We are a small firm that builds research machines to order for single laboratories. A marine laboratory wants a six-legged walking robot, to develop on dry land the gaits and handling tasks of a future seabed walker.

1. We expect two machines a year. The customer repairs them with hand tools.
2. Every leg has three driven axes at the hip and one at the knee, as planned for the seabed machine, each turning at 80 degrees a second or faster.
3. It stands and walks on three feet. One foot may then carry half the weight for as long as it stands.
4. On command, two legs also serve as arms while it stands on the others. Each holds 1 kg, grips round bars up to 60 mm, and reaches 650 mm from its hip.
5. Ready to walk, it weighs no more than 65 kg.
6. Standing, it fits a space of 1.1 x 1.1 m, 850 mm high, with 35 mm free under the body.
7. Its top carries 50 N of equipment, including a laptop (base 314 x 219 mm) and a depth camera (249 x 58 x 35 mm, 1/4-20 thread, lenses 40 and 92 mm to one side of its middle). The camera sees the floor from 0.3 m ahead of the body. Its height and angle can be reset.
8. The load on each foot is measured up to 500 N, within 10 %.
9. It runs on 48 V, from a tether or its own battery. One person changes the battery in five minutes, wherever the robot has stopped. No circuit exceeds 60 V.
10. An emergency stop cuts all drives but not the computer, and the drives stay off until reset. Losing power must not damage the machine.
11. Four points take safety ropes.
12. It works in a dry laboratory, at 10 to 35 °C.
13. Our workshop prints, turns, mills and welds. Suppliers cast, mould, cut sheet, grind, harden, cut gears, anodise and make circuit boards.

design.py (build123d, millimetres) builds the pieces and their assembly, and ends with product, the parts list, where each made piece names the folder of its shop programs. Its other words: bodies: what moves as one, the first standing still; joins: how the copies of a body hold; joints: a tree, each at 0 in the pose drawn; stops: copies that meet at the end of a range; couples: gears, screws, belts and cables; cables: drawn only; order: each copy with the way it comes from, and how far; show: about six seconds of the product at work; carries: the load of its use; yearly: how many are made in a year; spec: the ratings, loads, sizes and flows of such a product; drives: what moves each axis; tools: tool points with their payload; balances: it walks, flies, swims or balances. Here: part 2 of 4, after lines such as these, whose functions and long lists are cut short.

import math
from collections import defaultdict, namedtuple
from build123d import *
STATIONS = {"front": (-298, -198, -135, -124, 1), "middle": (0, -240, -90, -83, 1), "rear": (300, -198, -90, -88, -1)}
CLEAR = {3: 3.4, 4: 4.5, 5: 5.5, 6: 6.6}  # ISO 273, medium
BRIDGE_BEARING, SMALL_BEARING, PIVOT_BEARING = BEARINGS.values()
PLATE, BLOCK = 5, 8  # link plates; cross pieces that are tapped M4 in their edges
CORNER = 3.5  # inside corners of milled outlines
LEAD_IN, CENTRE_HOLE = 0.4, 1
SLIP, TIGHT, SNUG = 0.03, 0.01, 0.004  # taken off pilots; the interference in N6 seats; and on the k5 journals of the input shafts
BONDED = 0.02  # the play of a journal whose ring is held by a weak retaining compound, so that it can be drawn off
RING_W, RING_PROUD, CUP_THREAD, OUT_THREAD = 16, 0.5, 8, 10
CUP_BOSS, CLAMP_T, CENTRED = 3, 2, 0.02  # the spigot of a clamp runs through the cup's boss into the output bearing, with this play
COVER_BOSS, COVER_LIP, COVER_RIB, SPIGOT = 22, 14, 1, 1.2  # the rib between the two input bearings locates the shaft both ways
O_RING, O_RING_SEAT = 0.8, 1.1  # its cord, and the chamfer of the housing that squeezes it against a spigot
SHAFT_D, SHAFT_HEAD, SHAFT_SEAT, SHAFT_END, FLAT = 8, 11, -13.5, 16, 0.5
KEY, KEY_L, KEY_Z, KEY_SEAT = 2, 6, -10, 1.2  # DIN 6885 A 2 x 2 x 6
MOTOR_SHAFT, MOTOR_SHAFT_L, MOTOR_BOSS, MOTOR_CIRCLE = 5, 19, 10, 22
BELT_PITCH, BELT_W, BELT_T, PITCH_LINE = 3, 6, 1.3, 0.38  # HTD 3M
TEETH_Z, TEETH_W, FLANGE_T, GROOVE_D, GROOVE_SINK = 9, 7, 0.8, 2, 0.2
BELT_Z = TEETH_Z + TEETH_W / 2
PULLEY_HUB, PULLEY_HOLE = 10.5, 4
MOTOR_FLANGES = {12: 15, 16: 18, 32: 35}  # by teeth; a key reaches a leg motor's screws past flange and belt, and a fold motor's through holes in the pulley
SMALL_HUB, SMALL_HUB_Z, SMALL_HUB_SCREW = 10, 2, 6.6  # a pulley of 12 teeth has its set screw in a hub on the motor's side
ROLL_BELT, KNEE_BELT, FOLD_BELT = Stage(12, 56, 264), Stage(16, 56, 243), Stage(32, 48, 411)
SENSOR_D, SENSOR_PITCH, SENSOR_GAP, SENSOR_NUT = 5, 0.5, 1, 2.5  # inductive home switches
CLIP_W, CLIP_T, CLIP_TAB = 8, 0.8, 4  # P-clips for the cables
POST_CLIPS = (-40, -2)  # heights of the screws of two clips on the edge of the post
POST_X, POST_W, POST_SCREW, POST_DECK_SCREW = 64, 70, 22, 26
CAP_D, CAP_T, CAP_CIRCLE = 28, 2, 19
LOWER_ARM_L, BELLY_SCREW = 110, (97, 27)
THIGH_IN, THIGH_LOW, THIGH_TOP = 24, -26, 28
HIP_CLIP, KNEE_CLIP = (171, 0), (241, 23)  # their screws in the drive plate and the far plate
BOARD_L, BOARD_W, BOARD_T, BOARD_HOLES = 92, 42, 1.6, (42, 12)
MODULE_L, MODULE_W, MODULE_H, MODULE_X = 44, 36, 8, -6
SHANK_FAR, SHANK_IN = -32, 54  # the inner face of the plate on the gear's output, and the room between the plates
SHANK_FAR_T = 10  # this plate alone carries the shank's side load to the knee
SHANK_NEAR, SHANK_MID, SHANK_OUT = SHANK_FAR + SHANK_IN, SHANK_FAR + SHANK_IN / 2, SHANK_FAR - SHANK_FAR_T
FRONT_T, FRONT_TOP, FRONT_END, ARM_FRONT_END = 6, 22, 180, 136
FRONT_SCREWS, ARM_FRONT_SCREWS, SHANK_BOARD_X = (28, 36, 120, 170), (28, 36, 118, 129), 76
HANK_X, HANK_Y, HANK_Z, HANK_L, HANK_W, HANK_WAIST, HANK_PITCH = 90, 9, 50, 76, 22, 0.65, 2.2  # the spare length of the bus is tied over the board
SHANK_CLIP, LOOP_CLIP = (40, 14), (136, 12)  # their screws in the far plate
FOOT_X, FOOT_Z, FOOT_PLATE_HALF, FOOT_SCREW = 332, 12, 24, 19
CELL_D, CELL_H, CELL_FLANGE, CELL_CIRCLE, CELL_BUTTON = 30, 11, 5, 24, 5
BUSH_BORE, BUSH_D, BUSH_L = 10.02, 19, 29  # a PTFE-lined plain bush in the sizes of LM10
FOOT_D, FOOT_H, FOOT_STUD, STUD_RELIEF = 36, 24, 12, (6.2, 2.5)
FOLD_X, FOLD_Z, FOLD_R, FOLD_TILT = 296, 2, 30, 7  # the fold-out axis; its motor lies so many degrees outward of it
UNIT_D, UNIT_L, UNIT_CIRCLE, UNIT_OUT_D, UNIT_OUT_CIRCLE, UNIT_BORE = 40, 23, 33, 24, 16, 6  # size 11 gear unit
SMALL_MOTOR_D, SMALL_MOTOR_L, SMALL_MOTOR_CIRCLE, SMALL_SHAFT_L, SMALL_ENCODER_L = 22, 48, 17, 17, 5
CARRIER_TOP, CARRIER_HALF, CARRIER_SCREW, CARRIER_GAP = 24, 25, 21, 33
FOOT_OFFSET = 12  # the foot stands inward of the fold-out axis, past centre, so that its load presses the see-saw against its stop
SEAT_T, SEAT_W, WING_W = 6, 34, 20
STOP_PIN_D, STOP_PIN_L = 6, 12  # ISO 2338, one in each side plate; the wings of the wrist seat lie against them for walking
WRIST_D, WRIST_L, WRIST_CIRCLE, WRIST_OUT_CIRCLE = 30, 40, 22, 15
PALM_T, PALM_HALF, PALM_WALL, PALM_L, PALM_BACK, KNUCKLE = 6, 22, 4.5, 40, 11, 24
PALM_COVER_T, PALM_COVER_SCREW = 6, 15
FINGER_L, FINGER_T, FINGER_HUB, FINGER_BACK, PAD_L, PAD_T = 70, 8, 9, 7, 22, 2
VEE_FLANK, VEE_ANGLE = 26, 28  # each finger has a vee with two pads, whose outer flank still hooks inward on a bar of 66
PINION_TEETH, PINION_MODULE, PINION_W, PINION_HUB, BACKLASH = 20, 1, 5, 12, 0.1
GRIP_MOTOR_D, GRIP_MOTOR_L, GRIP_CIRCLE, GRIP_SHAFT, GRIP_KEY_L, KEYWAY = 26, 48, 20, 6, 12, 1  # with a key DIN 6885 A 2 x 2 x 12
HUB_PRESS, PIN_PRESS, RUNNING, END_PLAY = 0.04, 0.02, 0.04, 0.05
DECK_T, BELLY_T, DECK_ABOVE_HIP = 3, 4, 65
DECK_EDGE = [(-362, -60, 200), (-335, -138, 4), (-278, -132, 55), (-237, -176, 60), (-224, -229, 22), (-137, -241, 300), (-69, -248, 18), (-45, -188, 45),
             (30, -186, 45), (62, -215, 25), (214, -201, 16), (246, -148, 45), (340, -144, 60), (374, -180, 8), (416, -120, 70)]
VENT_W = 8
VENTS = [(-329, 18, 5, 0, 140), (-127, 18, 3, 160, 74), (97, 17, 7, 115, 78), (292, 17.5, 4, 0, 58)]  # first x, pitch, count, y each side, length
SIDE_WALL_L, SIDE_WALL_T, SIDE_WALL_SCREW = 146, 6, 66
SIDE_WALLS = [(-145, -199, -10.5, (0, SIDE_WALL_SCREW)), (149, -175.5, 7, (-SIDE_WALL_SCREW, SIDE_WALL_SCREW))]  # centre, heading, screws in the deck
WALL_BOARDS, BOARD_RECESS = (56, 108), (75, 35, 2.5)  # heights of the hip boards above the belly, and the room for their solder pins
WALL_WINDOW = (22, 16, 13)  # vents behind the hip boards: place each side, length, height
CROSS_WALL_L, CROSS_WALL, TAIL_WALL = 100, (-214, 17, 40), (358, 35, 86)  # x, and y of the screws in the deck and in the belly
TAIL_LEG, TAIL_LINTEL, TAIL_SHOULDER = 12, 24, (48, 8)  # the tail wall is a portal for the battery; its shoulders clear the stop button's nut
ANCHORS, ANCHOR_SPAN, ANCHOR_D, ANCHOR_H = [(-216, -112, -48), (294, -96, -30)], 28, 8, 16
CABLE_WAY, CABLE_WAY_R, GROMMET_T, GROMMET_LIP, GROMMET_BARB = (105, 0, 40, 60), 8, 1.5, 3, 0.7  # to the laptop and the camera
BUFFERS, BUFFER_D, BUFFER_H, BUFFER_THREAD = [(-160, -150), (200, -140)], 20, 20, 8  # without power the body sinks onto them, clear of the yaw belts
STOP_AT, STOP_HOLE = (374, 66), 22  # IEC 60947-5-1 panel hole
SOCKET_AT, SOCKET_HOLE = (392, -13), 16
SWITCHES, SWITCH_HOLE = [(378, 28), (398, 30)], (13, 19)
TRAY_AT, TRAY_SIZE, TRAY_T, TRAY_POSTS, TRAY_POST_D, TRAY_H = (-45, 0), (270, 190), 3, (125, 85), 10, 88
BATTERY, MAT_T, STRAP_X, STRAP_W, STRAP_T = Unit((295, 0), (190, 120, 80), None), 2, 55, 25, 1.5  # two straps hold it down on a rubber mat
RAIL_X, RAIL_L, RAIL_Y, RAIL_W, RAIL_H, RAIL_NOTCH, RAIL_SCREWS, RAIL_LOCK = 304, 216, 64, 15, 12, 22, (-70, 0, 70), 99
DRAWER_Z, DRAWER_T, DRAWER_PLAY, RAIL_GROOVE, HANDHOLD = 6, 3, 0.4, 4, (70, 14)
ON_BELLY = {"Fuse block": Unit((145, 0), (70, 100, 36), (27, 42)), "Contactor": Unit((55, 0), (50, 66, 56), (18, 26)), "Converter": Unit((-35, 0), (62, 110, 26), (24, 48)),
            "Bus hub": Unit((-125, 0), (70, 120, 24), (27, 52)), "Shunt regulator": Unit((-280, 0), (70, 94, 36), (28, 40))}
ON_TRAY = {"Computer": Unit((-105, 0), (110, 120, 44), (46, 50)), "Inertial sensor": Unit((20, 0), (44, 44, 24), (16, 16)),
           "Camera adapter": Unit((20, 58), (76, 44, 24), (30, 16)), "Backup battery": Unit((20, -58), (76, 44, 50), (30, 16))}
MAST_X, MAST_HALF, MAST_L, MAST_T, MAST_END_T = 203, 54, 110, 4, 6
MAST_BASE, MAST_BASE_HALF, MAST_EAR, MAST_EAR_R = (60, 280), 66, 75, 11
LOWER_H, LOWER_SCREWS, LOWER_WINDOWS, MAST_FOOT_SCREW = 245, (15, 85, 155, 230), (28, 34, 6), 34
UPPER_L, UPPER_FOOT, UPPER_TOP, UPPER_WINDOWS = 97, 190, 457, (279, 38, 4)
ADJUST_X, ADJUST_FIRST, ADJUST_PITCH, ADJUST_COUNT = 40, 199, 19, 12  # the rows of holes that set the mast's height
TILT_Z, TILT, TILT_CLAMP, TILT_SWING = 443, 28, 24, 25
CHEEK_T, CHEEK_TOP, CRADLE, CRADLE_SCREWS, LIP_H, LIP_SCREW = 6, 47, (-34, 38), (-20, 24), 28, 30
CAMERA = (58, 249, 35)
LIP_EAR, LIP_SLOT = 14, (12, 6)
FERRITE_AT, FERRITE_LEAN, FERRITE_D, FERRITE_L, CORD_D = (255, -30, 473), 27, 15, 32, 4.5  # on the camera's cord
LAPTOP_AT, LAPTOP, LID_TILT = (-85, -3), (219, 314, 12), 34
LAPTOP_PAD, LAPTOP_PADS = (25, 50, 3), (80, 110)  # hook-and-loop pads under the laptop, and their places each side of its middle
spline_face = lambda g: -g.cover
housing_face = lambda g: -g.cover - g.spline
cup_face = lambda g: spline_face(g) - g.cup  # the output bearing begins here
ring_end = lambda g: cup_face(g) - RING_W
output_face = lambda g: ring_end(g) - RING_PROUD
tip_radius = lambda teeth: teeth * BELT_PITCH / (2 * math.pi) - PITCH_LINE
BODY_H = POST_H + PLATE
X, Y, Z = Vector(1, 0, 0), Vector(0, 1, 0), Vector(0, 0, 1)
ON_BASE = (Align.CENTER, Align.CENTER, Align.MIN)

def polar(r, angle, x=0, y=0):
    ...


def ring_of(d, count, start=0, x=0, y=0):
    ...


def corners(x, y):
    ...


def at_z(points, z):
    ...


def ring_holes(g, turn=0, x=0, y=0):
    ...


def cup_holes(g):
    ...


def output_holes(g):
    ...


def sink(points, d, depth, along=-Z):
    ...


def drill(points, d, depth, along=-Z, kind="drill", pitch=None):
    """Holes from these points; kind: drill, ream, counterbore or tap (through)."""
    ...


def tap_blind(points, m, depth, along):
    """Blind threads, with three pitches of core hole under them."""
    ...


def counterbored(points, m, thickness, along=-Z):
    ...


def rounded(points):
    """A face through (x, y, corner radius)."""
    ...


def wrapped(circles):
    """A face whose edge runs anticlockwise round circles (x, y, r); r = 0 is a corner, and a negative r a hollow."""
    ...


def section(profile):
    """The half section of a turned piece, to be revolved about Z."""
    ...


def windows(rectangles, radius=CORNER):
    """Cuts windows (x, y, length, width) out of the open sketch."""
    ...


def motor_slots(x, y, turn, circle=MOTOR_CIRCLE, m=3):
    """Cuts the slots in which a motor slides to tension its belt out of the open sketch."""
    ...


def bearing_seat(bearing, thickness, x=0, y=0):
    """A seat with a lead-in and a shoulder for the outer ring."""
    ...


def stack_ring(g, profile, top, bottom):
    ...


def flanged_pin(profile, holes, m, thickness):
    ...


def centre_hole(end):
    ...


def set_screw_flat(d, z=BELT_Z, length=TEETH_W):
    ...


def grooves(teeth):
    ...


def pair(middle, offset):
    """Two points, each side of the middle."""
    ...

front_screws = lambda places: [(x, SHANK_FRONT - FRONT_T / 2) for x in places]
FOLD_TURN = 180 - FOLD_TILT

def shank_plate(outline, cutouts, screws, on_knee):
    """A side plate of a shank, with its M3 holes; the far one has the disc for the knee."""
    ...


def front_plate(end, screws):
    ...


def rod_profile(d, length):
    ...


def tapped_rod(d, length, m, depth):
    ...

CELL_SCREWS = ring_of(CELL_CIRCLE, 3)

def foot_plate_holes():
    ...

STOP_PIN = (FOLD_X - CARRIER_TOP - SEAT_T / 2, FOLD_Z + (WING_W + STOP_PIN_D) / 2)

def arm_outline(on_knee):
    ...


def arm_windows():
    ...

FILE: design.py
def make_arm_drive_plate():
    with BuildPart() as plate:
        with BuildSketch():
            add(arm_outline(False))
            add(arm_windows(), mode=Mode.SUBTRACT)
            motor_slots(*polar(FOLD_BELT.centres, FOLD_TURN, FOLD_X, FOLD_Z), FOLD_TURN, SMALL_MOTOR_CIRCLE)
        extrude(amount=PLATE)
        drill(at_z(front_screws(ARM_FRONT_SCREWS) + ring_of(UNIT_CIRCLE, 4, FOLD_TURN + 45, FOLD_X, FOLD_Z), PLATE), CLEAR[3], PLATE)
        drill([(FOLD_X, FOLD_Z, PLATE)], COVER_BOSS, PLATE, kind="ream")
        drill([(*STOP_PIN, PLATE)], STOP_PIN_D, PLATE, kind="ream")
    return plate.part


def make_arm_far_plate():
    with BuildPart() as plate:
        add(shank_plate(arm_outline(True), arm_windows(), front_screws(ARM_FRONT_SCREWS), True))
        drill([(FOLD_X, FOLD_Z, SHANK_FAR_T)], SMALL_BEARING[1] - TIGHT, SHANK_FAR_T, kind="ream")
        drill([(*STOP_PIN, SHANK_FAR_T)], STOP_PIN_D, SHANK_FAR_T, kind="ream")
        drill([(*LOOP_CLIP, SHANK_FAR_T)], 3, SHANK_FAR_T, kind="tap")
    return plate.part


def make_arm_front_plate():
    return front_plate(ARM_FRONT_END, ARM_FRONT_SCREWS)


def make_carrier():
    """The see-saw on the fold-out axis: the foot at +x, the gripper at -x."""
    end, half = FOOT_X - FOLD_X, CARRIER_HALF
    (low, high), (gap_low, gap_high) = ([s * reach - FOOT_OFFSET for s in (-1, 1)] for reach in (half, CARRIER_GAP / 2))
    with BuildPart() as carrier:
        with BuildSketch():
            add(rounded([(-CARRIER_TOP, -half, 0), (-8, -half, 10), (12, low, 10), (end, low, 0), (end, gap_low, 0), (end - 15, gap_low, CORNER), (end - 15, gap_high, CORNER),
                         (end, gap_high, 0), (end, high, 0), (24, high, 10), (4, half, 10), (-CARRIER_TOP, half, 0)]))
        extrude(amount=BLOCK)
        drill([(0, 0, BLOCK)], UNIT_BORE, BLOCK, kind="ream")
        drill(at_z(ring_of(UNIT_OUT_CIRCLE, 4, 45), BLOCK), CLEAR[3], BLOCK)
        tap_blind(pair((end, -FOOT_OFFSET, BLOCK / 2), Y * CARRIER_SCREW), 3, 9, -X)
        tap_blind(pair((-CARRIER_TOP, 0, BLOCK / 2), Y * CARRIER_SCREW), 3, 7, X)
    return carrier.part


def carrier_stub_profile():
    r, pilot, end = (SMALL_BEARING[0] - BONDED) / 2, (UNIT_BORE - SLIP) / 2, SHANK_IN - UNIT_L - BLOCK + PLATE
    return [(0, end), (r, end, LEAD_IN), (r, CAP_T), (UNIT_OUT_D / 2, CAP_T, LEAD_IN), (UNIT_OUT_D / 2, 0), (pilot, 0), (pilot, -BLOCK - 2, LEAD_IN), (0, -BLOCK - 2)]


def make_carrier_stub():
    return flanged_pin(carrier_stub_profile(), ring_of(UNIT_OUT_CIRCLE, 4, 45), 3, CAP_T)


def make_arm_foot_plate():
    with BuildPart() as plate:
        with BuildSketch():
            RectangleRounded(2 * CARRIER_HALF + 2, SEAT_W, 12)
        extrude(amount=BLOCK)
        foot_plate_holes()
        drill(at_z(ring_of(2 * CARRIER_SCREW, 2), BLOCK), CLEAR[3], BLOCK)
    return plate.part


def make_wrist_seat():
    """Its two wings meet the stop pins."""
    with BuildPart() as seat:
        with BuildSketch() as sketch:
            RectangleRounded(2 * CARRIER_HALF + 2, WRIST_D, 10)
            RectangleRounded(WING_W, SHANK_IN - 2, 1)
            fillet([sketch.vertices().sort_by_distance((x, y, 0))[0] for x, y in corners(WING_W / 2, WRIST_D / 2)], CORNER)
        extrude(amount=SEAT_T)
        drill(at_z(ring_of(2 * CARRIER_SCREW, 2) + ring_of(WRIST_CIRCLE, 4, 45), SEAT_T), CLEAR[3], SEAT_T)
    return seat.part


FINGER_Y = PINION_TEETH * PINION_MODULE / 2
PALM_FACE, PALM_TOP = -PALM_WALL - PLATE, PALM_BACK + PALM_COVER_T  # the grip motor's face, and the cover's
PINION_Z = FINGER_T / 2
PALM_COVER_SCREWS = [(PALM_T / 2, s * PALM_COVER_SCREW) for s in (-1, 1)]
VEE_TIP = (FINGER_L, round(PAD_T * math.cos(math.radians(VEE_ANGLE)) - FINGER_Y + 0.05, 1))  # the pads' outer ends meet when the gripper is shut
VEE = polar(VEE_FLANK, 180 - VEE_ANGLE, *VEE_TIP)


def palm_outline():
    return rounded([(0, -PALM_HALF, 4), (PALM_L, -PALM_HALF, 10), (PALM_L, PALM_HALF, 10), (0, PALM_HALF, 4)])


def make_palm():
    """x runs along the gripper from the wrist's flange, and the fingers lie about z = 0."""
    with BuildPart() as palm:
        with BuildSketch(Plane.XY.offset(PALM_FACE)):
            add(palm_outline())
        extrude(amount=PALM_BACK - PALM_FACE)
        with Locations((PALM_T + PALM_L / 2, 0, -PALM_WALL)):
            Box(PALM_L, 3 * PALM_HALF, 2 * PALM_BACK, align=ON_BASE, mode=Mode.SUBTRACT)
        drill([(KNUCKLE, FINGER_Y, -PALM_WALL)], MOTOR_BOSS, PLATE, kind="ream")
        drill([(KNUCKLE, -FINGER_Y, -PALM_WALL)], GRIP_SHAFT, PLATE, kind="ream")
        counterbored(at_z(ring_of(GRIP_CIRCLE, 2, 0, KNUCKLE, FINGER_Y), -PALM_WALL), 3, PLATE)
        drill([(0, s * WRIST_OUT_CIRCLE / 2, 0) for s in (-1, 1)], CLEAR[3], PALM_T, X)
        tap_blind(at_z(PALM_COVER_SCREWS, PALM_BACK), 3, 7, -Z)
    return palm.part


def make_palm_cover():
    """It keeps the fingers on, and carries the far ends of the motor's shaft and of the pin."""
    with BuildPart() as cover:
        with BuildSketch():
            add(palm_outline())
        extrude(amount=PALM_COVER_T)
        bearing_seat(BRIDGE_BEARING, PALM_COVER_T, KNUCKLE, FINGER_Y)
        drill([(KNUCKLE, -FINGER_Y, PALM_COVER_T)], GRIP_SHAFT, PALM_COVER_T, kind="ream")
        drill(at_z(PALM_COVER_SCREWS, PALM_COVER_T), CLEAR[3], PALM_COVER_T)
    return cover.part


def make_finger():
    """Its vee opens to -y."""
    (x, y), heel = VEE, polar(VEE_FLANK, 180 + VEE_ANGLE, *VEE)
    with BuildPart() as finger:
        with BuildSketch():
            add(wrapped([(0, 0, FINGER_HUB), (*heel, 0), (x, y - CORNER / math.cos(math.radians(VEE_ANGLE)), -CORNER), (*VEE_TIP, 0), (FINGER_L, VEE_TIP[1] + 4, 2), (x - 1, y + 1, FINGER_BACK)]))
        extrude(amount=FINGER_T / 2, both=True)
        drill([(0, 0, FINGER_T / 2)], PINION_HUB, FINGER_T, kind="ream")
    return finger.part


def make_finger_pad():
    with BuildPart() as pad:
        with BuildSketch():
            RectangleRounded(PAD_L, FINGER_T, 1)
        extrude(amount=PAD_T)
    return pad.part


PINION_ENDS = (END_PLAY - PALM_WALL, PALM_BACK - END_PLAY)


def pinion_profile():
    tip, hub, (low, high) = FINGER_Y + PINION_MODULE, (PINION_HUB + HUB_PRESS) / 2, PINION_ENDS
    return [(GRIP_SHAFT / 2, high, 0.3), (PINION_HUB / 2, high, 0.3), (PINION_HUB / 2, PINION_Z + PINION_W), (tip, PINION_Z + PINION_W), (tip, PINION_Z), (hub, PINION_Z), (hub, low, LEAD_IN), (GRIP_SHAFT / 2, low, 0.3)]


def tooth_gap():
    """One gap of the involute pinion, 20 degrees, centred half a pitch from +x."""
    base, root, half = FINGER_Y * math.cos(math.radians(20)), FINGER_Y - 1.25 * PINION_MODULE, 180 / PINION_TEETH
    involute = lambda r: math.degrees(math.tan(a := math.acos(base / r)) - a)
    start = half / 2 - math.degrees(BACKLASH / 2 / FINGER_Y) + involute(FINGER_Y)
    radii = [base + (FINGER_Y + 1.2 * PINION_MODULE - base) * k / 5 for k in range(6)]
    flanks = [[polar(r, half + s * (half - start + involute(r))) for r in radii] for s in (-1, 1)]
    with BuildSketch() as sketch:
        with BuildLine():
            for flank in flanks:
                Spline(*flank)
            Polyline(flanks[0][0], polar(root, start + 0.8), polar(root, 2 * half - start - 0.8), flanks[1][0])
            Line(flanks[0][-1], flanks[1][-1])
        make_face()
    return sketch.sketch


def make_finger_gear():
    """Its hub is pressed into the finger, and the reamer is passed through it again. One is keyed to the motor's shaft, and the other runs on the pin."""
    low, high = PINION_ENDS
    with BuildPart() as gear:
        revolve(section(pinion_profile()), Axis.Z)
        with BuildSketch(Plane.XY.offset(PINION_Z)):
            with PolarLocations(0, PINION_TEETH):
                add(tooth_gap())
        extrude(amount=PINION_W, dir=Z, mode=Mode.SUBTRACT)
        with Locations((0, 0, low)):
            Box(GRIP_SHAFT / 2 + KEYWAY, KEY, high - low, align=(Align.MIN, Align.CENTER, Align.MIN), mode=Mode.SUBTRACT)
    return gear.part


PIN_ROUNDS = [(GRIP_SHAFT + PIN_PRESS, PALM_FACE, -PALM_WALL), (GRIP_SHAFT - RUNNING, -PALM_WALL, PALM_TOP)]


def finger_pin_profile():
    steps = [(d / 2, z) for d, *ends in PIN_ROUNDS for z in ends]
    return [(0, PALM_FACE - 2), (4.5, PALM_FACE - 2, 0.3), (4.5, PALM_FACE), *steps[:-1], (*steps[-1], 0.3), *centre_hole(PALM_TOP)]


def make_finger_pin():
    with BuildPart() as pin:
        revolve(section(finger_pin_profile()), Axis.Z)
    return pin.part


# ================================================================ made pieces: the body
def both_sides(places):
    """(x, y, heading) on the left, and mirrored on the right."""
    return [(x, s * y, s * turn) for s in (1, -1) for x, y, turn in places]


def laid_out(x, y, turn, points):
    return [polar(v, turn + 90, *polar(u, turn, x, y)) for u, v in points]


FORKS = both_sides([station[:3] for station in STATIONS.values()])
POST_DECK_SCREWS = [p for fork in FORKS for p in laid_out(*fork, [(-POST_X - BLOCK / 2, s * POST_DECK_SCREW) for s in (-1, 1)])]
ARM_BELLY_SCREWS = [p for fork in FORKS for p in laid_out(*fork, [(-BELLY_SCREW[0], s * BELLY_SCREW[1]) for s in (-1, 1)])]
WALL_DECK_SCREWS = [p for *wall, screws in SIDE_WALLS for place in both_sides([wall]) for p in laid_out(*place, [(u, 0) for u in screws])] + [(x, s * y) for x, y, _ in (CROSS_WALL, TAIL_WALL) for s in (-1, 1)]
WALL_BELLY_SCREWS = ([p for place in both_sides([wall[:3] for wall in SIDE_WALLS]) for p in laid_out(*place, [(s * SIDE_WALL_SCREW, 0) for s in (-1, 1)])]
                     + [(x, s * y) for x, _, y in (CROSS_WALL, TAIL_WALL) for s in (-1, 1)])
ANCHOR_SCREWS = [p for place in both_sides(ANCHORS) for p in laid_out(*place, [(s * ANCHOR_SPAN / 2, 0) for s in (-1, 1)])]
TRAY_SCREWS = laid_out(*TRAY_AT, 0, corners(*TRAY_POSTS))
MAST_SCREWS = [(x, s * MAST_EAR) for x in (MAST_BASE[0] + MAST_EAR_R, MAST_BASE[1] - MAST_EAR_R) for s in (-1, 1)]
MAST_FOOT_SCREWS = laid_out(MAST_X, 0, 0, corners((MAST_L - MAST_END_T) / 2, MAST_FOOT_SCREW))
RAIL_BELLY_SCREWS, LOCK_SCREWS = ([(RAIL_X + x, s * (RAIL_Y + RAIL_W / 2)) for x in along for s in (-1, 1)] for along in (RAIL_SCREWS, [RAIL_LOCK]))
BUFFER_SCREWS = [(x, s * y) for x, y in BUFFERS for s in (1, -1)]
unit_screws = lambda unit: laid_out(*unit.at, 0, corners(*unit.screws))


def body_outline():
    return rounded(DECK_EDGE + [(x, -y, r) for x, y, r in reversed(DECK_EDGE)])


def round_holes(points, d):
    """Cuts holes out of the open sketch."""
    with Locations(*points):
        Circle(d / 2, mode=Mode.SUBTRACT)


def make_deck():
    with BuildPart() as deck:
        with BuildSketch():
            add(body_outline())
            for first, pitch, count, y, length in VENTS:
                with Locations(*[(first + k * pitch, side) for k in range(count) for side in {y, -y}]):
                    SlotOverall(length, VENT_W, rotation=90, mode=Mode.SUBTRACT)
            round_holes(POST_DECK_SCREWS + MAST_SCREWS, CLEAR[5])
            round_holes(WALL_DECK_SCREWS + ANCHOR_SCREWS, CLEAR[4])
            round_holes(MAST_FOOT_SCREWS, 8)  # room for the screw heads under the mast
            round_holes([STOP_AT], STOP_HOLE + 0.4)
            round_holes([SOCKET_AT], SOCKET_HOLE + 0.4)
            windows([(*at, *SWITCH_HOLE) for at in SWITCHES], 0.5)
            windows([CABLE_WAY], CABLE_WAY_R)
        extrude(amount=DECK_T)
    return deck.part


def make_belly_plate():
    """The deck's outline, with a gap for each yaw belt."""
    with BuildPart() as belly:
        with BuildSketch():
            add(body_outline())
            for x, y, turn in FORKS:
                with Locations(Location((x, y), turn)):
                    windows([(-38, 0, 78, 60), (-60, 0, 96, 36)], 6)
            round_holes(ARM_BELLY_SCREWS + BUFFER_SCREWS, CLEAR[5])
            round_holes(WALL_BELLY_SCREWS + RAIL_BELLY_SCREWS + TRAY_SCREWS + [p for unit in ON_BELLY.values() for p in unit_screws(unit)], CLEAR[4])
        extrude(amount=BELLY_T)
    return belly.part


def make_battery_rail():
    """y is the height above the belly, and the groove opens to +z. Its ends are alike, so it serves both sides."""
    end, shoulder = RAIL_L / 2, RAIL_L / 2 - RAIL_NOTCH
    half = [(end, 0, 0), (end, DRAWER_Z, 1), (shoulder, DRAWER_Z, CORNER), (shoulder, RAIL_H, 1)]
    with BuildPart() as rail:
        with BuildSketch():
            add(rounded(half + [(-x, y, r) for x, y, r in reversed(half)]))
        extrude(amount=RAIL_W)
        with Locations((0, DRAWER_Z, RAIL_W)):
            Box(RAIL_L, DRAWER_T + DRAWER_PLAY, RAIL_GROOVE, align=(Align.CENTER, Align.MIN, Align.MAX), mode=Mode.SUBTRACT)
        tap_blind([(x, 0, RAIL_W / 2) for x in RAIL_SCREWS], 4, 7.5, Y)
        drill(pair((0, DRAWER_Z, RAIL_W / 2), X * RAIL_LOCK), 4, DRAWER_Z, -Y, "tap")
    return rail.part


def make_battery_drawer():
    """Its edges run in the rails, and a thumb screw holds each of its two ears."""
    (length, width, _), x = BATTERY.size, BATTERY.at[0]
    nose, ears, tail = x - length / 2 - 2, RAIL_X + RAIL_L / 2 - RAIL_NOTCH + CORNER + 0.5, DECK_EDGE[-1][0]
    edge, ear = RAIL_Y + RAIL_GROOVE - DRAWER_PLAY, RAIL_Y + RAIL_W
    half = [(nose, -edge, 6), (ears, -edge, 0), (ears, -ear, 2), (tail, -ear, 6)]
    with BuildPart() as drawer:
        with BuildSketch():
            add(rounded(half + [(u, -v, r) for u, v, r in reversed(half)]))
            windows([(x + u, v, STRAP_W + 4, 2 * STRAP_T) for u, v in corners(STRAP_X, width / 2 + STRAP_T)], 0.5)
            with Locations((tail - HANDHOLD[1], 0)):
                SlotOverall(*HANDHOLD, rotation=90, mode=Mode.SUBTRACT)
            round_holes(LOCK_SCREWS, CLEAR[4])
        extrude(amount=DRAWER_T)
    return drawer.part


def make_battery_mat():
    with BuildPart() as mat:
        with BuildSketch():
            RectangleRounded(*BATTERY.size[:2], 3)
        extrude(amount=MAT_T)
    return mat.part


def make_side_wall():
    """y is the height above the belly. The hip boards stand behind its windows."""
    t = SIDE_WALL_T
    with BuildPart() as wall:
        with BuildSketch():
            Rectangle(SIDE_WALL_L, BODY_H, align=(Align.CENTER, Align.MIN))
            windows([(s * WALL_WINDOW[0], y, *WALL_WINDOW[1:]) for y in WALL_BOARDS for s in (-1, 1)], 5)
        extrude(amount=t)
        with BuildSketch(Plane.XY.offset(t)):
            with Locations(*[(0, y) for y in WALL_BOARDS]):
                RectangleRounded(*BOARD_RECESS[:2], CORNER)
        extrude(amount=-BOARD_RECESS[2], mode=Mode.SUBTRACT)
        drill([(x, height + y, t) for height in WALL_BOARDS for x, y in corners(*BOARD_HOLES)], 3, t, kind="tap")
        tap_blind([(s * SIDE_WALL_SCREW, 0, t / 2) for s in (-1, 1)], 4, 10, Y)
        tap_blind([(s * SIDE_WALL_SCREW, BODY_H, t / 2) for s in (-1, 0, 1)], 4, 10.5, -Y)
    return wall.part


def wall_threads(top, foot):
    tap_blind(pair((0, 0, SIDE_WALL_T / 2), X * foot), 4, 10, Y)
    tap_blind(pair((0, BODY_H, SIDE_WALL_T / 2), X * top), 4, 10.5, -Y)


def make_cross_wall():
    with BuildPart() as wall:
        with BuildSketch():
            Rectangle(CROSS_WALL_L, BODY_H, align=(Align.CENTER, Align.MIN))
            windows([(0, BODY_H / 2, CROSS_WALL_L - 30, BODY_H - 44)], 12)
        extrude(amount=SIDE_WALL_T)
        wall_threads(*CROSS_WALL[1:])
    return wall.part


def make_tail_wall():
    foot, (shoulder, drop) = TAIL_WALL[2], TAIL_SHOULDER
    inner, outer = foot - TAIL_LEG / 2, foot + TAIL_LEG / 2
    half = [(inner, BODY_H - TAIL_LINTEL, 16), (inner, 0, 0), (outer, 0, 0), (outer, BODY_H - drop, 12), (shoulder, BODY_H - drop, CORNER), (shoulder, BODY_H, 0)]
    with BuildPart() as wall:
        with BuildSketch():
            add(rounded(half + [(-x, y, r) for x, y, r in reversed(half)]))
        extrude(amount=SIDE_WALL_T)
        wall_threads(*TAIL_WALL[1:])
    return wall.part


def make_tray():
    with BuildPart() as tray:
        with BuildSketch():
            with Locations(TRAY_AT):
                RectangleRounded(*TRAY_SIZE, 10)
            round_holes(TRAY_SCREWS + [p for unit in ON_TRAY.values() for p in unit_screws(unit)], CLEAR[4])
        extrude(amount=TRAY_T)
    return tray.part


def make_tray_post():
    return tapped_rod(TRAY_POST_D, TRAY_H, 4, 10.5)


def circuit_board():
    with BuildPart() as board:
        with BuildSketch():
            RectangleRounded(BOARD_L, BOARD_W, 2)
            round_holes(corners(*BOARD_HOLES), 3.2)
        extrude(amount=BOARD_T)
    return board.part


def make_driver_board():
    return circuit_board()


def make_amplifier_board():
    return circuit_board()


# ================================================================ made pieces: the mast
ADJUST_HOLES = [(s * ADJUST_X, ADJUST_FIRST + k * ADJUST_PITCH) for k in range(ADJUST_COUNT) for s in (-1, 1)]
TIER_SCREWS = ADJUST_HOLES[:2] + ADJUST_HOLES[4:6]
MAST_WALL_SCREWS = [(s * (MAST_L - MAST_END_T) / 2, MAST_T + y) for y in LOWER_SCREWS for s in (-1, 1)]
CHEEK_Y = MAST_HALF - 2 * MAST_T  # the cheeks' outer faces
CLAMP_ANGLE = -80  # where the clamp screw stands on the upper tier
CRADLE_MID = sum(CRADLE) / 2


def make_mast_base():
    x0, x1 = MAST_BASE
    r, tip = MAST_EAR_R, MAST_EAR + MAST_EAR_R
    half = [(x0, -tip, 8), (x0 + 2 * r, -tip, 8), (x0 + 3 * r, -MAST_BASE_HALF, 10), (x1 - 3 * r, -MAST_BASE_HALF, 10), (x1 - 2 * r, -tip, 8), (x1, -tip, 8)]
    with BuildPart() as base:
        with BuildSketch():
            add(rounded(half + [(x, -y, radius) for x, y, radius in reversed(half)]))
            windows([(*CABLE_WAY[:2], 56, 70)], CABLE_WAY_R)
            windows([(MAST_X + x, y, 18, 26) for x in (-24, 0, 24) for y in (-31, 0, 31)])
            round_holes(MAST_SCREWS, CLEAR[5])
            round_holes(MAST_FOOT_SCREWS, CLEAR[3])
        extrude(amount=MAST_T)
    return base.part


def make_mast_side_wall():
    """y is the height above the deck."""
    first, pitch, count = LOWER_WINDOWS
    with BuildPart() as wall:
        with BuildSketch():
            with Locations((0, MAST_T + LOWER_H / 2)):
                Rectangle(MAST_L, LOWER_H)
            windows([(0, first + 4 + k * pitch, 60, pitch - 9) for k in range(count)] + [(0, 232, 60, 14)])
            windows([(s * ADJUST_X, y, 8, 46) for s in (-1, 1) for y in (44, 100, 156)])
            round_holes(TIER_SCREWS, CLEAR[4])
        extrude(amount=MAST_T)
        drill(at_z(MAST_WALL_SCREWS, MAST_T), CLEAR[3], MAST_T)
    return wall.part


def make_mast_end_wall():
    first, pitch, count = LOWER_WINDOWS
    half, t = MAST_HALF - MAST_T, MAST_END_T
    with BuildPart() as wall:
        with BuildSketch():
            with Locations((0, MAST_T + LOWER_H / 2)):
                Rectangle(2 * half, LOWER_H)
            windows([(0, first + 10 + k * pitch, 66, pitch - 10) for k in range(count)])
        extrude(amount=t)
        for side in (-1, 1):
            tap_blind([(side * half, MAST_T + y, t / 2) for y in LOWER_SCREWS], 3, 7, -side * X)
        tap_blind([(s * MAST_FOOT_SCREW, MAST_T, t / 2) for s in (-1, 1)], 3, 7, Y)
    return wall.part


def make_mast_upper_plate():
    first, pitch, count = UPPER_WINDOWS
    half = UPPER_L / 2
    with BuildPart() as plate:
        with BuildSketch():
            add(rounded([(-half, UPPER_FOOT, 2), (half, UPPER_FOOT, 2), (half, UPPER_TOP, 28), (-half, UPPER_TOP, 28)]))
            windows([(0, first + k * pitch, 61, pitch - 12) for k in range(-1, count)], 5)
            round_holes([(0, TILT_Z), polar(TILT_CLAMP, CLAMP_ANGLE, 0, TILT_Z)], CLEAR[4])
        extrude(amount=MAST_T)
        drill(at_z(ADJUST_HOLES, MAST_T), 4, MAST_T, kind="tap")
    return plate.part


def make_cradle_cheek():
    """It turns about its origin, and a screw in the curved slot clamps the camera's tilt."""
    middle = CLAMP_ANGLE - TILT
    with BuildPart() as cheek:
        with BuildSketch():
            add(wrapped([(CRADLE[0], CHEEK_TOP, 0), (0, 0, TILT_CLAMP + 8), (27, 6, 23), (CRADLE[1], CHEEK_TOP, 0)]))
            with BuildLine(mode=Mode.PRIVATE) as swing:
                CenterArc((0, 0), TILT_CLAMP, middle - TILT_SWING, 2 * TILT_SWING)
            SlotArc(swing.edge(), CLEAR[4], mode=Mode.SUBTRACT)
            windows([(34, 8, 14, 24)])
        extrude(amount=CHEEK_T)
        drill([(0, 0, CHEEK_T)], 4, CHEEK_T, kind="tap")
        tap_blind([(x, CHEEK_TOP, CHEEK_T / 2) for x in CRADLE_SCREWS], 3, 7, -Y)
    return cheek.part


CRADLE_HOLES = [(x, s * (CHEEK_Y - CHEEK_T / 2)) for x in CRADLE_SCREWS for s in (-1, 1)]


def make_cradle_floor():
    with BuildPart() as floor:
        with BuildSketch():
            with Locations((CRADLE_MID, 0)):
                Rectangle(CRADLE[1] - CRADLE[0], 2 * MAST_HALF)
        extrude(amount=CHEEK_T)
        drill([(CRADLE_MID, 0, CHEEK_T)], 6.6, CHEEK_T)  # 1/4-20 tripod screw
        counterbored(at_z(CRADLE_HOLES, CHEEK_T), 3, CHEEK_T)
        for side, x in zip((1, -1), CRADLE):
            tap_blind([(x, s * LIP_SCREW, CHEEK_T / 2) for s in (-1, 1)], 3, 7, side * X)
    return floor.part


def make_cradle_lip():
    """A guard before and behind the camera, cut away for its lenses and its cable; the one ear stands on the side away from the lenses."""
    half, gap = MAST_HALF, MAST_HALF - LIP_EAR
    with BuildPart() as lip:
        with BuildSketch():
            add(rounded([(-half, 0, 2), (half, 0, 2), (half, LIP_H, 5), (gap, LIP_H, 5), (gap, 11, 5), (-half, 11, 5)]))
            with Locations((half - LIP_EAR / 2, LIP_H - 10)):
                SlotOverall(*LIP_SLOT, rotation=90, mode=Mode.SUBTRACT)
        extrude(amount=MAST_T)
        drill([(s * LIP_SCREW, CHEEK_T / 2, MAST_T) for s in (-1, 1)], CLEAR[3], MAST_T)
    return lip.part


# ================================================================ bought pieces
def turned(profile):
    with BuildPart() as piece:
        revolve(section(profile), Axis.Z)
    return piece.part


def hex_socket(across, z, depth):
    with Locations((0, 0, z - depth)):
        extrude(Face(Wire.make_polygon(at_z(ring_of(across / math.cos(math.pi / 6), 6), z))), depth, dir=-Z, mode=Mode.SUBTRACT)


def make_cap_screw(m, length):
    """ISO 4762."""
    head, key = {3: (5.5, 2.5), 4: (7, 3), 5: (8.5, 4), 6: (10, 5)}[m]
    with BuildPart() as screw:
        revolve(section([(0, m), (head / 2, m, m / 10), (head / 2, 0), (m / 2, 0), (m / 2, -length, 0.12 * m), (0, -length)]), Axis.Z)
        hex_socket(key, m, 0.55 * m)
    return screw.part


def make_button_screw(m, length):
    """ISO 7380."""
    r, height, key = 0.95 * m, 0.55 * m, {3: 2, 4: 2.5, 5: 3}[m]
    with BuildPart() as screw:
        revolve(section([(0, height), (0.42 * m, height), (0.86 * m, 0.22 * m), (r, 0.08 * m), (r, 0), (m / 2, 0), (m / 2, -length, 0.12 * m), (0, -length)]), Axis.Z)
        hex_socket(key, height, 0.35 * m)
    return screw.part


def make_set_screw(length):
    """ISO 4026 M3."""
    with BuildPart() as screw:
        revolve(section([(0, 0), (1.5, 0), (1.5, -length, 0.36), (0, -length)]), Axis.Z)
        hex_socket(1.5, 0, length / 2)
    return screw.part


def make_thumb_screw():
    """DIN 653 M4 x 8."""
    return turned([(0, 3.5), (8, 3.5, 0.4), (8, 0, 0.4), (2, 0), (2, -8, 0.5), (0, -8)])


def make_nut(m, across, height):
    with BuildPart() as nut:
        with BuildSketch():
            RegularPolygon(across / 2, 6, major_radius=False)
            Circle(m / 2, mode=Mode.SUBTRACT)
        extrude(amount=height)
    return nut.part


def make_dowel(d, length):
    return turned(rod_profile(d, length))


def make_guide_bush():
    """Its top is z = 0."""
    return turned([(BUSH_BORE / 2, 0), (BUSH_D / 2, 0, 0.3), (BUSH_D / 2, -BUSH_L, 0.3), (BUSH_BORE / 2, -BUSH_L)])


def make_inner_ring(bearing):
    bore, _, width, inner = bearing
    return turned([(bore / 2, 0), (inner / 2, 0), (inner / 2, width), (bore / 2, width)])


def make_outer_ring(bearing):
    _, outside, width, inner = bearing
    return turned([(inner / 2 + 0.05, 0), (outside / 2, 0, 0.3), (outside / 2, width, 0.3), (inner / 2 + 0.05, width)])


def make_key():
    with BuildPart() as key:
        with BuildSketch(Plane.YZ.offset(SHAFT_D / 2 - KEY_SEAT)):
            with Locations((0, KEY_Z)):
                SlotOverall(KEY_L, KEY, rotation=90)
        extrude(amount=KEY)
    return key.part

def make_circular_spline(g):
    top, bottom, bore = spline_face(g), housing_face(g), g.cup_d / 2 + 0.05
    return stack_ring(g, [(g.pilot / 2, top), (g.d / 2, top, 0.3), (g.d / 2, bottom, 0.3), (g.pilot / 2 - 0.01, bottom), (g.pilot / 2 - 0.01, bottom - 2, 0.3), (bore, bottom - 2), (bore, top - 1.5), (g.pilot / 2, top - 1.5)], top, bottom)


def make_flexspline(g):
    mouth, face, r, boss, bore = spline_face(g) - 1.6, cup_face(g), g.cup_d / 2, g.boss_d / 2, g.cup_bore / 2
    with BuildPart() as cup:
        revolve(section([(r - 0.5, mouth), (r, mouth), (r, face + 1.8), (boss, face + 1.8), (boss, face), (bore, face), (bore, face + CUP_BOSS), (boss, face + CUP_BOSS), (boss, face + 2.3), (r - 0.5, face + 2.3)]), Axis.Z)
        sink(at_z(cup_holes(g), face), CLEAR[5], CUP_BOSS, Z)
    return cup.part


def make_wave_generator(g):
    top, bottom, r, nose = spline_face(g) - 2, housing_face(g) - 1, g.cup_d / 2 - 0.55, -SMALL_BEARING[2]
    recess = [(7, bottom), (7, SHAFT_SEAT)] if bottom < SHAFT_SEAT else []
    with BuildPart() as plug:
        revolve(section([(SHAFT_D / 2, nose), (PULLEY_HUB / 2, nose), (PULLEY_HUB / 2, nose - 1), (9, nose - 1), (9, top), (r, top, 0.3), (r, bottom, 0.3), *recess, (SHAFT_D / 2, SHAFT_SEAT)]), Axis.Z)
        with Locations((SHAFT_D / 2, 0, SHAFT_SEAT)):
            Box(2, KEY, nose - 1.5 - SHAFT_SEAT, align=ON_BASE, mode=Mode.SUBTRACT)
    return plug.part


def make_roller_outer_ring(g):
    top, bottom, r, bore = cup_face(g), ring_end(g), g.ring.d / 2, g.ring.race / 2 + 0.05
    with BuildPart() as ring:
        revolve(section([(bore, top), (r, top, 0.3), (r, bottom, 0.3), (bore, bottom)]), Axis.Z)
        sink(at_z(ring_holes(g), top), CLEAR[3], RING_W)
    return ring.part


def make_roller_inner_ring(g):
    top, bottom, r, bore = cup_face(g), output_face(g), g.ring.race / 2, g.ring.bore / 2
    with BuildPart() as ring:
        revolve(section([(bore, top, LEAD_IN), (r, top, 0.3), (r, bottom, 0.3), (bore, bottom, LEAD_IN)]), Axis.Z)
        sink(at_z(cup_holes(g), top), 5, CUP_THREAD)
        sink(at_z(output_holes(g), bottom), g.ring.out_m, OUT_THREAD, Z)
    return ring.part


O_RING_INSET = O_RING_SEAT * (1 - math.sqrt(0.5))  # the middle of the cord, from spigot and face


def make_o_ring(g):
    with BuildPart() as ring:
        Torus(g.pilot / 2 + O_RING_INSET, O_RING / 2)
    return ring.part


MOTOR_THREAD, MAGNET = 7, 0.45  # the rotor's magnet has this share of the case's diameter


def make_motor(d, length, circle, shaft=MOTOR_SHAFT, turn=90):
    """The case; its face is z = 0, and its shaft points to +z."""
    bore, boss, gap = shaft / 2 + 0.03, MOTOR_BOSS / 2 - 0.01, MAGNET * d / 2 + 0.4
    with BuildPart() as case:
        revolve(section([(bore, 1.5), (boss, 1.5, 0.3), (boss, 0), (d / 2, 0, 0.4), (d / 2, -length, 0.4), (0, -length), (0, 2 - length), (bore, 2 - length),
                         (bore, 7 - length), (gap, 7 - length), (gap, -8), (bore, -8)]), Axis.Z)
        sink(at_z(ring_of(circle, 2, turn), 0), 3, MOTOR_THREAD)
    return case.part


def rotor_section(d, length, shaft, end):
    r, magnet = shaft / 2, MAGNET * d / 2
    return section([(0, end), (r, end, 0.3), (r, -8.05), (magnet, -8.05), (magnet, 7.05 - length), (r, 7.05 - length), (r, 2.5 - length), (0, 2.5 - length)])


def make_rotor(d, length, end):
    with BuildPart() as rotor:
        revolve(rotor_section(d, length, MOTOR_SHAFT, end), Axis.Z)
        set_screw_flat(MOTOR_SHAFT, end / 2 + 1.5, end - 5)
    return rotor.part


def make_grip_shaft():
    """With its key."""
    with BuildPart() as shaft:
        revolve(rotor_section(GRIP_MOTOR_D, GRIP_MOTOR_L, GRIP_SHAFT - BONDED, PALM_TOP - PALM_FACE), Axis.Z)
        with BuildSketch(Plane.YZ.offset(GRIP_SHAFT / 2 - KEY_SEAT)):
            with Locations((0, sum(PINION_ENDS) / 2 - PALM_FACE)):
                SlotOverall(GRIP_KEY_L, KEY, rotation=90)
        extrude(amount=KEY)
    return shaft.part


def make_encoder(d, length, motor_l):
    return turned([(0, -motor_l), (d / 2, -motor_l), (d / 2, -motor_l - length, 1), (0, -motor_l - length)])


def pulley_screw(teeth):
    """A motor pulley's set screw: its height, the radius at which its hole begins, and its length."""
    return (SMALL_HUB_SCREW, SMALL_HUB / 2, 3) if teeth == ROLL_BELT.small else (BELT_Z, tip_radius(teeth), 4)


def make_motor_pulley(teeth):
    r, bore, flange, low, top = tip_radius(teeth), MOTOR_SHAFT / 2, MOTOR_FLANGES[teeth] / 2, TEETH_Z - FLANGE_T, TEETH_Z + TEETH_W
    z, mouth, _ = pulley_screw(teeth)
    hub = [(bore, SMALL_HUB_Z), (mouth, SMALL_HUB_Z, 0.3), (mouth, low)] if z < low else [(bore, low)]
    with BuildPart() as wheel:
        revolve(section([*hub, (flange, low), (flange, TEETH_Z), (r, TEETH_Z), (r, top), (flange, top), (flange, top + FLANGE_T), (bore, top + FLANGE_T)]), Axis.Z)
        sink(at_z(grooves(teeth), TEETH_Z), GROOVE_D, TEETH_W, Z)
        sink([(0, 0, z)], 3, mouth + 0.1, X)
        if 2 * flange > MOTOR_CIRCLE:
            sink(at_z(ring_of(SMALL_MOTOR_CIRCLE, 2, 90), top + FLANGE_T), PULLEY_HOLE, TEETH_W + 2 * FLANGE_T)
    return wheel.part


def make_belt(stage):
    loop = lambda more: wrapped([(0, 0, tip_radius(stage.large) + more), (stage.centres, 0, tip_radius(stage.small) + more)])
    with BuildPart() as belt:
        with BuildSketch(Plane.XY.offset(BELT_Z - BELT_W / 2)):
            add(loop(BELT_T))
            add(loop(0), mode=Mode.SUBTRACT)
        extrude(amount=BELT_W)
    return belt.part


def make_home_switch(length):
    """Its sensing face is z = 0."""
    return turned(rod_profile(SENSOR_D, length))


def make_load_cell():
    with BuildPart() as cell:
        revolve(section([(0, CELL_H), (8, CELL_H, 1), (8, CELL_FLANGE), (CELL_D / 2, CELL_FLANGE, 0.4), (CELL_D / 2, 0), (4, 0), (4, -CELL_BUTTON, 1), (0, -CELL_BUTTON)]), Axis.Z)
        sink(at_z(CELL_SCREWS, CELL_FLANGE), CLEAR[3], CELL_FLANGE)
    return cell.part


def make_foot():
    """Its top is z = 0."""
    with BuildPart() as foot:
        with Locations((0, 0, FOOT_D / 2 - FOOT_H)):
            Sphere(FOOT_D / 2)
        split(bisect_by=Plane.XY, keep=Keep.BOTTOM)
        sink([(0, 0, 0)], 8, FOOT_STUD + 2)
    return foot.part


def make_fold_gear_case():
    r, out, bore = UNIT_D / 2, UNIT_OUT_D / 2 + 0.05, SHAFT_D / 2 + 0.03
    with BuildPart() as case:
        revolve(section([(bore, 4), (COVER_BOSS / 2 - 0.01, 4, 0.3), (COVER_BOSS / 2 - 0.01, 0), (r, 0, 0.4), (r, 1 - UNIT_L, 0.4), (out, 1 - UNIT_L), (out, -12), (bore, -12)]), Axis.Z)
        sink(at_z(ring_of(UNIT_CIRCLE, 4, 45), 0), 3, MOTOR_THREAD)
    return case.part


def make_fold_gear_output():
    with BuildPart() as flange:
        revolve(section([(0, -12.05), (UNIT_OUT_D / 2, -12.05), (UNIT_OUT_D / 2, -UNIT_L, 0.3), (UNIT_BORE / 2, -UNIT_L, 0.3), (UNIT_BORE / 2, 3 - UNIT_L), (0, 3 - UNIT_L)]), Axis.Z)
        sink(at_z(ring_of(UNIT_OUT_CIRCLE, 4, 45), -UNIT_L), 3, 8, Z)
    return flange.part


def make_fold_gear_input():
    with BuildPart() as shaft:
        revolve(section([(0, SHAFT_END), (SHAFT_D / 2, SHAFT_END, LEAD_IN), (SHAFT_D / 2, -12), (0, -12)]), Axis.Z)
        set_screw_flat(SHAFT_D)
    return shaft.part


def make_wrist_case():
    with BuildPart() as case:
        revolve(section([(0, 0), (WRIST_D / 2, 0, 0.4), (WRIST_D / 2, WRIST_L - 1, 0.4), (11.05, WRIST_L - 1), (11.05, WRIST_L - 10), (0, WRIST_L - 10)]), Axis.Z)
        sink(at_z(ring_of(WRIST_CIRCLE, 4, 45), 0), 3, 8, Z)
    return case.part


def make_wrist_output():
    with BuildPart() as flange:
        revolve(section([(0, WRIST_L - 9.95), (11, WRIST_L - 9.95), (11, WRIST_L, 0.3), (0, WRIST_L)]), Axis.Z)
        sink(at_z(ring_of(WRIST_OUT_CIRCLE, 2, 90), WRIST_L), 3, 8)
    return flange.part


def clip_eye(bore):
    """The middle of a clip's loop: from its screw, and above the face that it lies on."""
    return CLIP_TAB + CLIP_T + bore / 2, CLIP_T + bore / 2


def make_cable_clip(bore):
    x, z = clip_eye(bore)
    with BuildPart() as clip:
        with BuildSketch(Plane.XZ):
            with Locations((-CLIP_TAB, 0)):
                Rectangle(CLIP_TAB + x, 2 * CLIP_T, align=(Align.MIN, Align.MIN))
            with Locations((x, z)):
                Circle(z)
                Circle(bore / 2, mode=Mode.SUBTRACT)
        extrude(amount=CLIP_W / 2, both=True)
        sink([(0, 0, 2 * CLIP_T)], CLEAR[3], 2 * CLIP_T)
    return clip.part


def make_grommet():
    """It lines the deck's cable way; the deck's upper face is z = 0."""
    with BuildPart() as grommet:
        for more, z, height in ((GROMMET_LIP, 0, GROMMET_T), (0, -DECK_T, DECK_T), (GROMMET_BARB, -DECK_T - GROMMET_T, GROMMET_T)):
            with BuildSketch(Plane.XY.offset(z)):
                RectangleRounded(*(side + 2 * more for side in CABLE_WAY[2:]), CABLE_WAY_R + more)
                RectangleRounded(*(side - 2 * GROMMET_T for side in CABLE_WAY[2:]), CABLE_WAY_R - GROMMET_T, mode=Mode.SUBTRACT)
            extrude(amount=height)
    return grommet.part


def make_buffer():
    """Its top is z = 0."""
    return turned([(2.5, 0), (BUFFER_D / 2, 0), (BUFFER_D / 2, -BUFFER_H, 1.5), (0, -BUFFER_H), (0, -BUFFER_THREAD), (2.5, -BUFFER_THREAD)])


def make_cable_tie():
    """Drawn tight round the waist of a hank."""
    width, height = HANK_WAIST * (HANK_W + 2 * HANK_PITCH) + 2, 2 * HANK_PITCH + 2
    with BuildPart() as tie:
        with BuildSketch():
            RectangleRounded(width + 2, height + 2, height / 4 + 1)
            RectangleRounded(width, height, height / 4, mode=Mode.SUBTRACT)
        extrude(amount=1.8, both=True)
        with Locations((0, height / 2 + 2.5, 0)):
            Box(5, 4, 5)
    return tie.part


def make_servo_module():
    with BuildPart() as module:
        Box(MODULE_L, MODULE_W, MODULE_H, align=ON_BASE)
        chamfer(module.edges().group_by(Axis.Z)[-1], 0.5)
    return module.part


def make_unit(unit):
    with BuildPart() as box:
        with BuildSketch():
            RectangleRounded(*unit.size[:2], 3)
        extrude(amount=unit.size[2])
        if unit.screws:
            sink(at_z(corners(*unit.screws), 0), 4, 11, Z)
    return box.part


def make_battery_strap():
    """It runs over the battery and under the drawer, whose upper face is z = 0."""
    width, height = BATTERY.size[1], BATTERY.size[2] + MAT_T + DRAWER_T
    with BuildPart() as strap:
        with BuildSketch(Plane.YZ):
            with Locations((0, height / 2 - DRAWER_T)):
                RectangleRounded(width + 2 * STRAP_T, height + 2 * STRAP_T, STRAP_T)
                Rectangle(width, height, mode=Mode.SUBTRACT)
        extrude(amount=STRAP_W / 2, both=True)
    return strap.part


def make_rope_anchor():
    r = ANCHOR_SPAN / 2
    with BuildPart() as loop:
        with BuildLine(Plane.XZ):
            FilletPolyline((-r, 0), (-r, ANCHOR_H), (r, ANCHOR_H), (r, 0), radius=5)
        with BuildSketch():
            with Locations((-r, 0)):
                Circle(ANCHOR_D / 2)
        sweep()
        sink(at_z(ring_of(ANCHOR_SPAN, 2), 0), 4, 10.5, Z)
    return loop.part


def make_stop_body():
    """The panel's face is z = 0."""
    return turned([(0, 20), (14, 20), (14, 0), (STOP_HOLE / 2, 0), (STOP_HOLE / 2, -14), (10, -14), (10, -42), (0, -42)])


def make_stop_collar():
    return turned([(0, 26), (15, 26, 1), (15, 20), (0, 20)])


def make_stop_knob():
    return turned([(0, 46), (16, 45, 3), (16, 30), (12, 28), (12, 26), (0, 26)])


def make_tether_socket():
    return turned([(0, 30), (7, 30, 1), (7, 20), (9, 20, 0.5), (9, 3), (15, 3, 0.5), (15, 0), (SOCKET_HOLE / 2, 0), (SOCKET_HOLE / 2, -16, 0.5), (0, -16)])


def make_rocker_switch():
    w, length = SWITCH_HOLE
    with BuildPart() as switch:
        with BuildSketch():
            RectangleRounded(w - 0.1, length - 0.1, 0.6)
        extrude(amount=-16)
        Box(w + 2, length + 2, 2, align=ON_BASE)
        with BuildSketch(Plane.YZ):
            Polygon((-7, 2), (7, 2), (7, 7), (0, 4), (-7, 3.5), align=None)
        extrude(amount=w / 2 - 1.5, both=True)
        with BuildSketch(Plane.YZ):  # the barbs
            Polygon((-length / 2 - 0.5, -DECK_T), (-length / 2 + 0.1, -DECK_T - 5), (length / 2 - 0.1, -DECK_T - 5), (length / 2 + 0.5, -DECK_T), align=None)
        extrude(amount=3, both=True)
    return switch.part


def make_camera():
    """It looks toward -x; a 1/4-20 thread is in its underside."""
    depth, width, height = CAMERA
    with BuildPart() as camera:
        Box(depth, width, height, align=ON_BASE)
        fillet(camera.edges().filter_by(Axis.Y), 2)
        with Locations(*[(x, s * width / 2, 7) for x in range(-24, 27, 4) for s in (-1, 1)]):
            Box(2, 2, 6, mode=Mode.SUBTRACT)  # vents
        with Locations((-depth / 2 + 12, 0, height)):
            Box(0.6, width, 1, mode=Mode.SUBTRACT)  # the seam of the front cover
        sink([(-depth / 2, y, height / 2) for y in (-92, -40)], 16, 1, X)
        sink([(0, 0, 0)], 6.35, 8, Z)
    return camera.part


def make_cord_ferrite():
    end = FERRITE_L / 2
    return turned([(CORD_D / 2, end), (FERRITE_D / 2, end, 1.5), (FERRITE_D / 2, -end, 1.5), (CORD_D / 2, -end)])


def make_tripod_screw():
    with BuildPart() as screw:
        revolve(section([(0, 3.5), (6, 3.5, 1), (6, 0), (3.175, 0), (3.175, -12, 0.6), (0, -12)]), Axis.Z)
        hex_socket(4, 3.5, 2.5)
    return screw.part


KEY_ROWS, KEY_COLUMNS, KEY_PITCH, KEYBOARD_X = 6, 14, 19, 34
LID_T, SCREEN = 5, (179, 286, 1)


def make_laptop_pad():
    """Both halves, closed."""
    with BuildPart() as pad:
        Box(*LAPTOP_PAD, align=ON_BASE)
    return pad.part


def make_laptop_base():
    depth, width, height = LAPTOP
    with BuildPart() as base:
        with BuildSketch():
            RectangleRounded(depth, width, 11)
        extrude(amount=height)
        chamfer(base.edges().group_by(Axis.Z)[0], 3)
        with Locations((-64, 0, height)):
            Box(76, 105, 1, mode=Mode.SUBTRACT)  # track pad
    return base.part


def make_laptop_keys():
    with BuildPart() as keys:
        with Locations((KEYBOARD_X, 0, LAPTOP[2])):
            Box(KEY_PITCH * KEY_ROWS, (KEY_PITCH + 0.5) * KEY_COLUMNS, 0.4, align=ON_BASE)
            with GridLocations(KEY_PITCH, KEY_PITCH + 0.5, KEY_ROWS, KEY_COLUMNS):
                Box(15.5, 16, 2, align=ON_BASE)
    return keys.part


def make_laptop_lid():
    """Its hinge edge lies on the y axis, and the screen faces -z."""
    depth, width, _ = LAPTOP
    with BuildPart() as lid:
        with BuildSketch():
            with Locations((depth / 2 - 5, 0)):
                RectangleRounded(depth - 10, width, 10)
        extrude(amount=LID_T)
        add(make_laptop_screen(), mode=Mode.SUBTRACT)
    return lid.part


def make_laptop_screen():
    with BuildPart() as screen:
        with Locations((LAPTOP[0] / 2 - 2, 0, 0)):
            Box(*SCREEN, align=ON_BASE)
    return screen.part


# ================================================================ where the copies go, and in what order
places, bodies = defaultdict(list), {"body": []}
joins, joints, stops, couples, drives, tools, cables = [], [], [], [], [], [], []
plugs = {}  # where cables end: the body, and a place whose z axis points along the cable

# The clips that hold the cables each side of a joint: link, screw, the way from it to the loop, the way out of the face, bore.
CLIPS = {"post low": ("mount", (-POST_X - BLOCK / 2, POST_W / 2, POST_CLIPS[0]), Z, Y, 7), "post high": ("mount", (-POST_X - BLOCK / 2, POST_W / 2, POST_CLIPS[1]), -Z, Y, 7),
         "hip": ("thigh", (HIP_CLIP[0], THIGH_IN + PLATE, HIP_CLIP[1]), -X, Y, 7), "knee": ("thigh", (KNEE_CLIP[0], -THIGH_IN - PLATE, KNEE_CLIP[1]), Z, -Y, 7),
         "shank": ("shank", (SHANK_CLIP[0], SHANK_OUT, SHANK_CLIP[1]), Z, -Y, 7), "loop": ("shank", (LOOP_CLIP[0], SHANK_OUT, LOOP_CLIP[1]), Z, -Y, 10)}
knee_bore = lambda leg: 7 if "front" in leg else 4  # only two thin pairs cross a walking leg's knee


def frame(origin, x=X, z=Z, hand=1):
    """A place on a link; hand = -1 gives its twin on a leg whose belts lie on the other side."""
    flip = lambda p: Vector(p[0], p[1] * hand, p[2])
    return Plane(flip(tuple(origin)), x_dir=flip(tuple(x)), z_dir=flip(tuple(z))).location


def beside(y, thickness, hand=1, x=0, z=0):
    """The place of a side plate whose middle lies at y."""
    return frame((x, hand * y + thickness / 2, z), X, -Y)


def spot(place, p=(0, 0, 0)):
    return [round(v, 3) for v in (place * Pos(*p)).position]


def heading(place, v):
    return [round(c, 6) + 0.0 for c in (place * Pos(*v)).position - place.position]
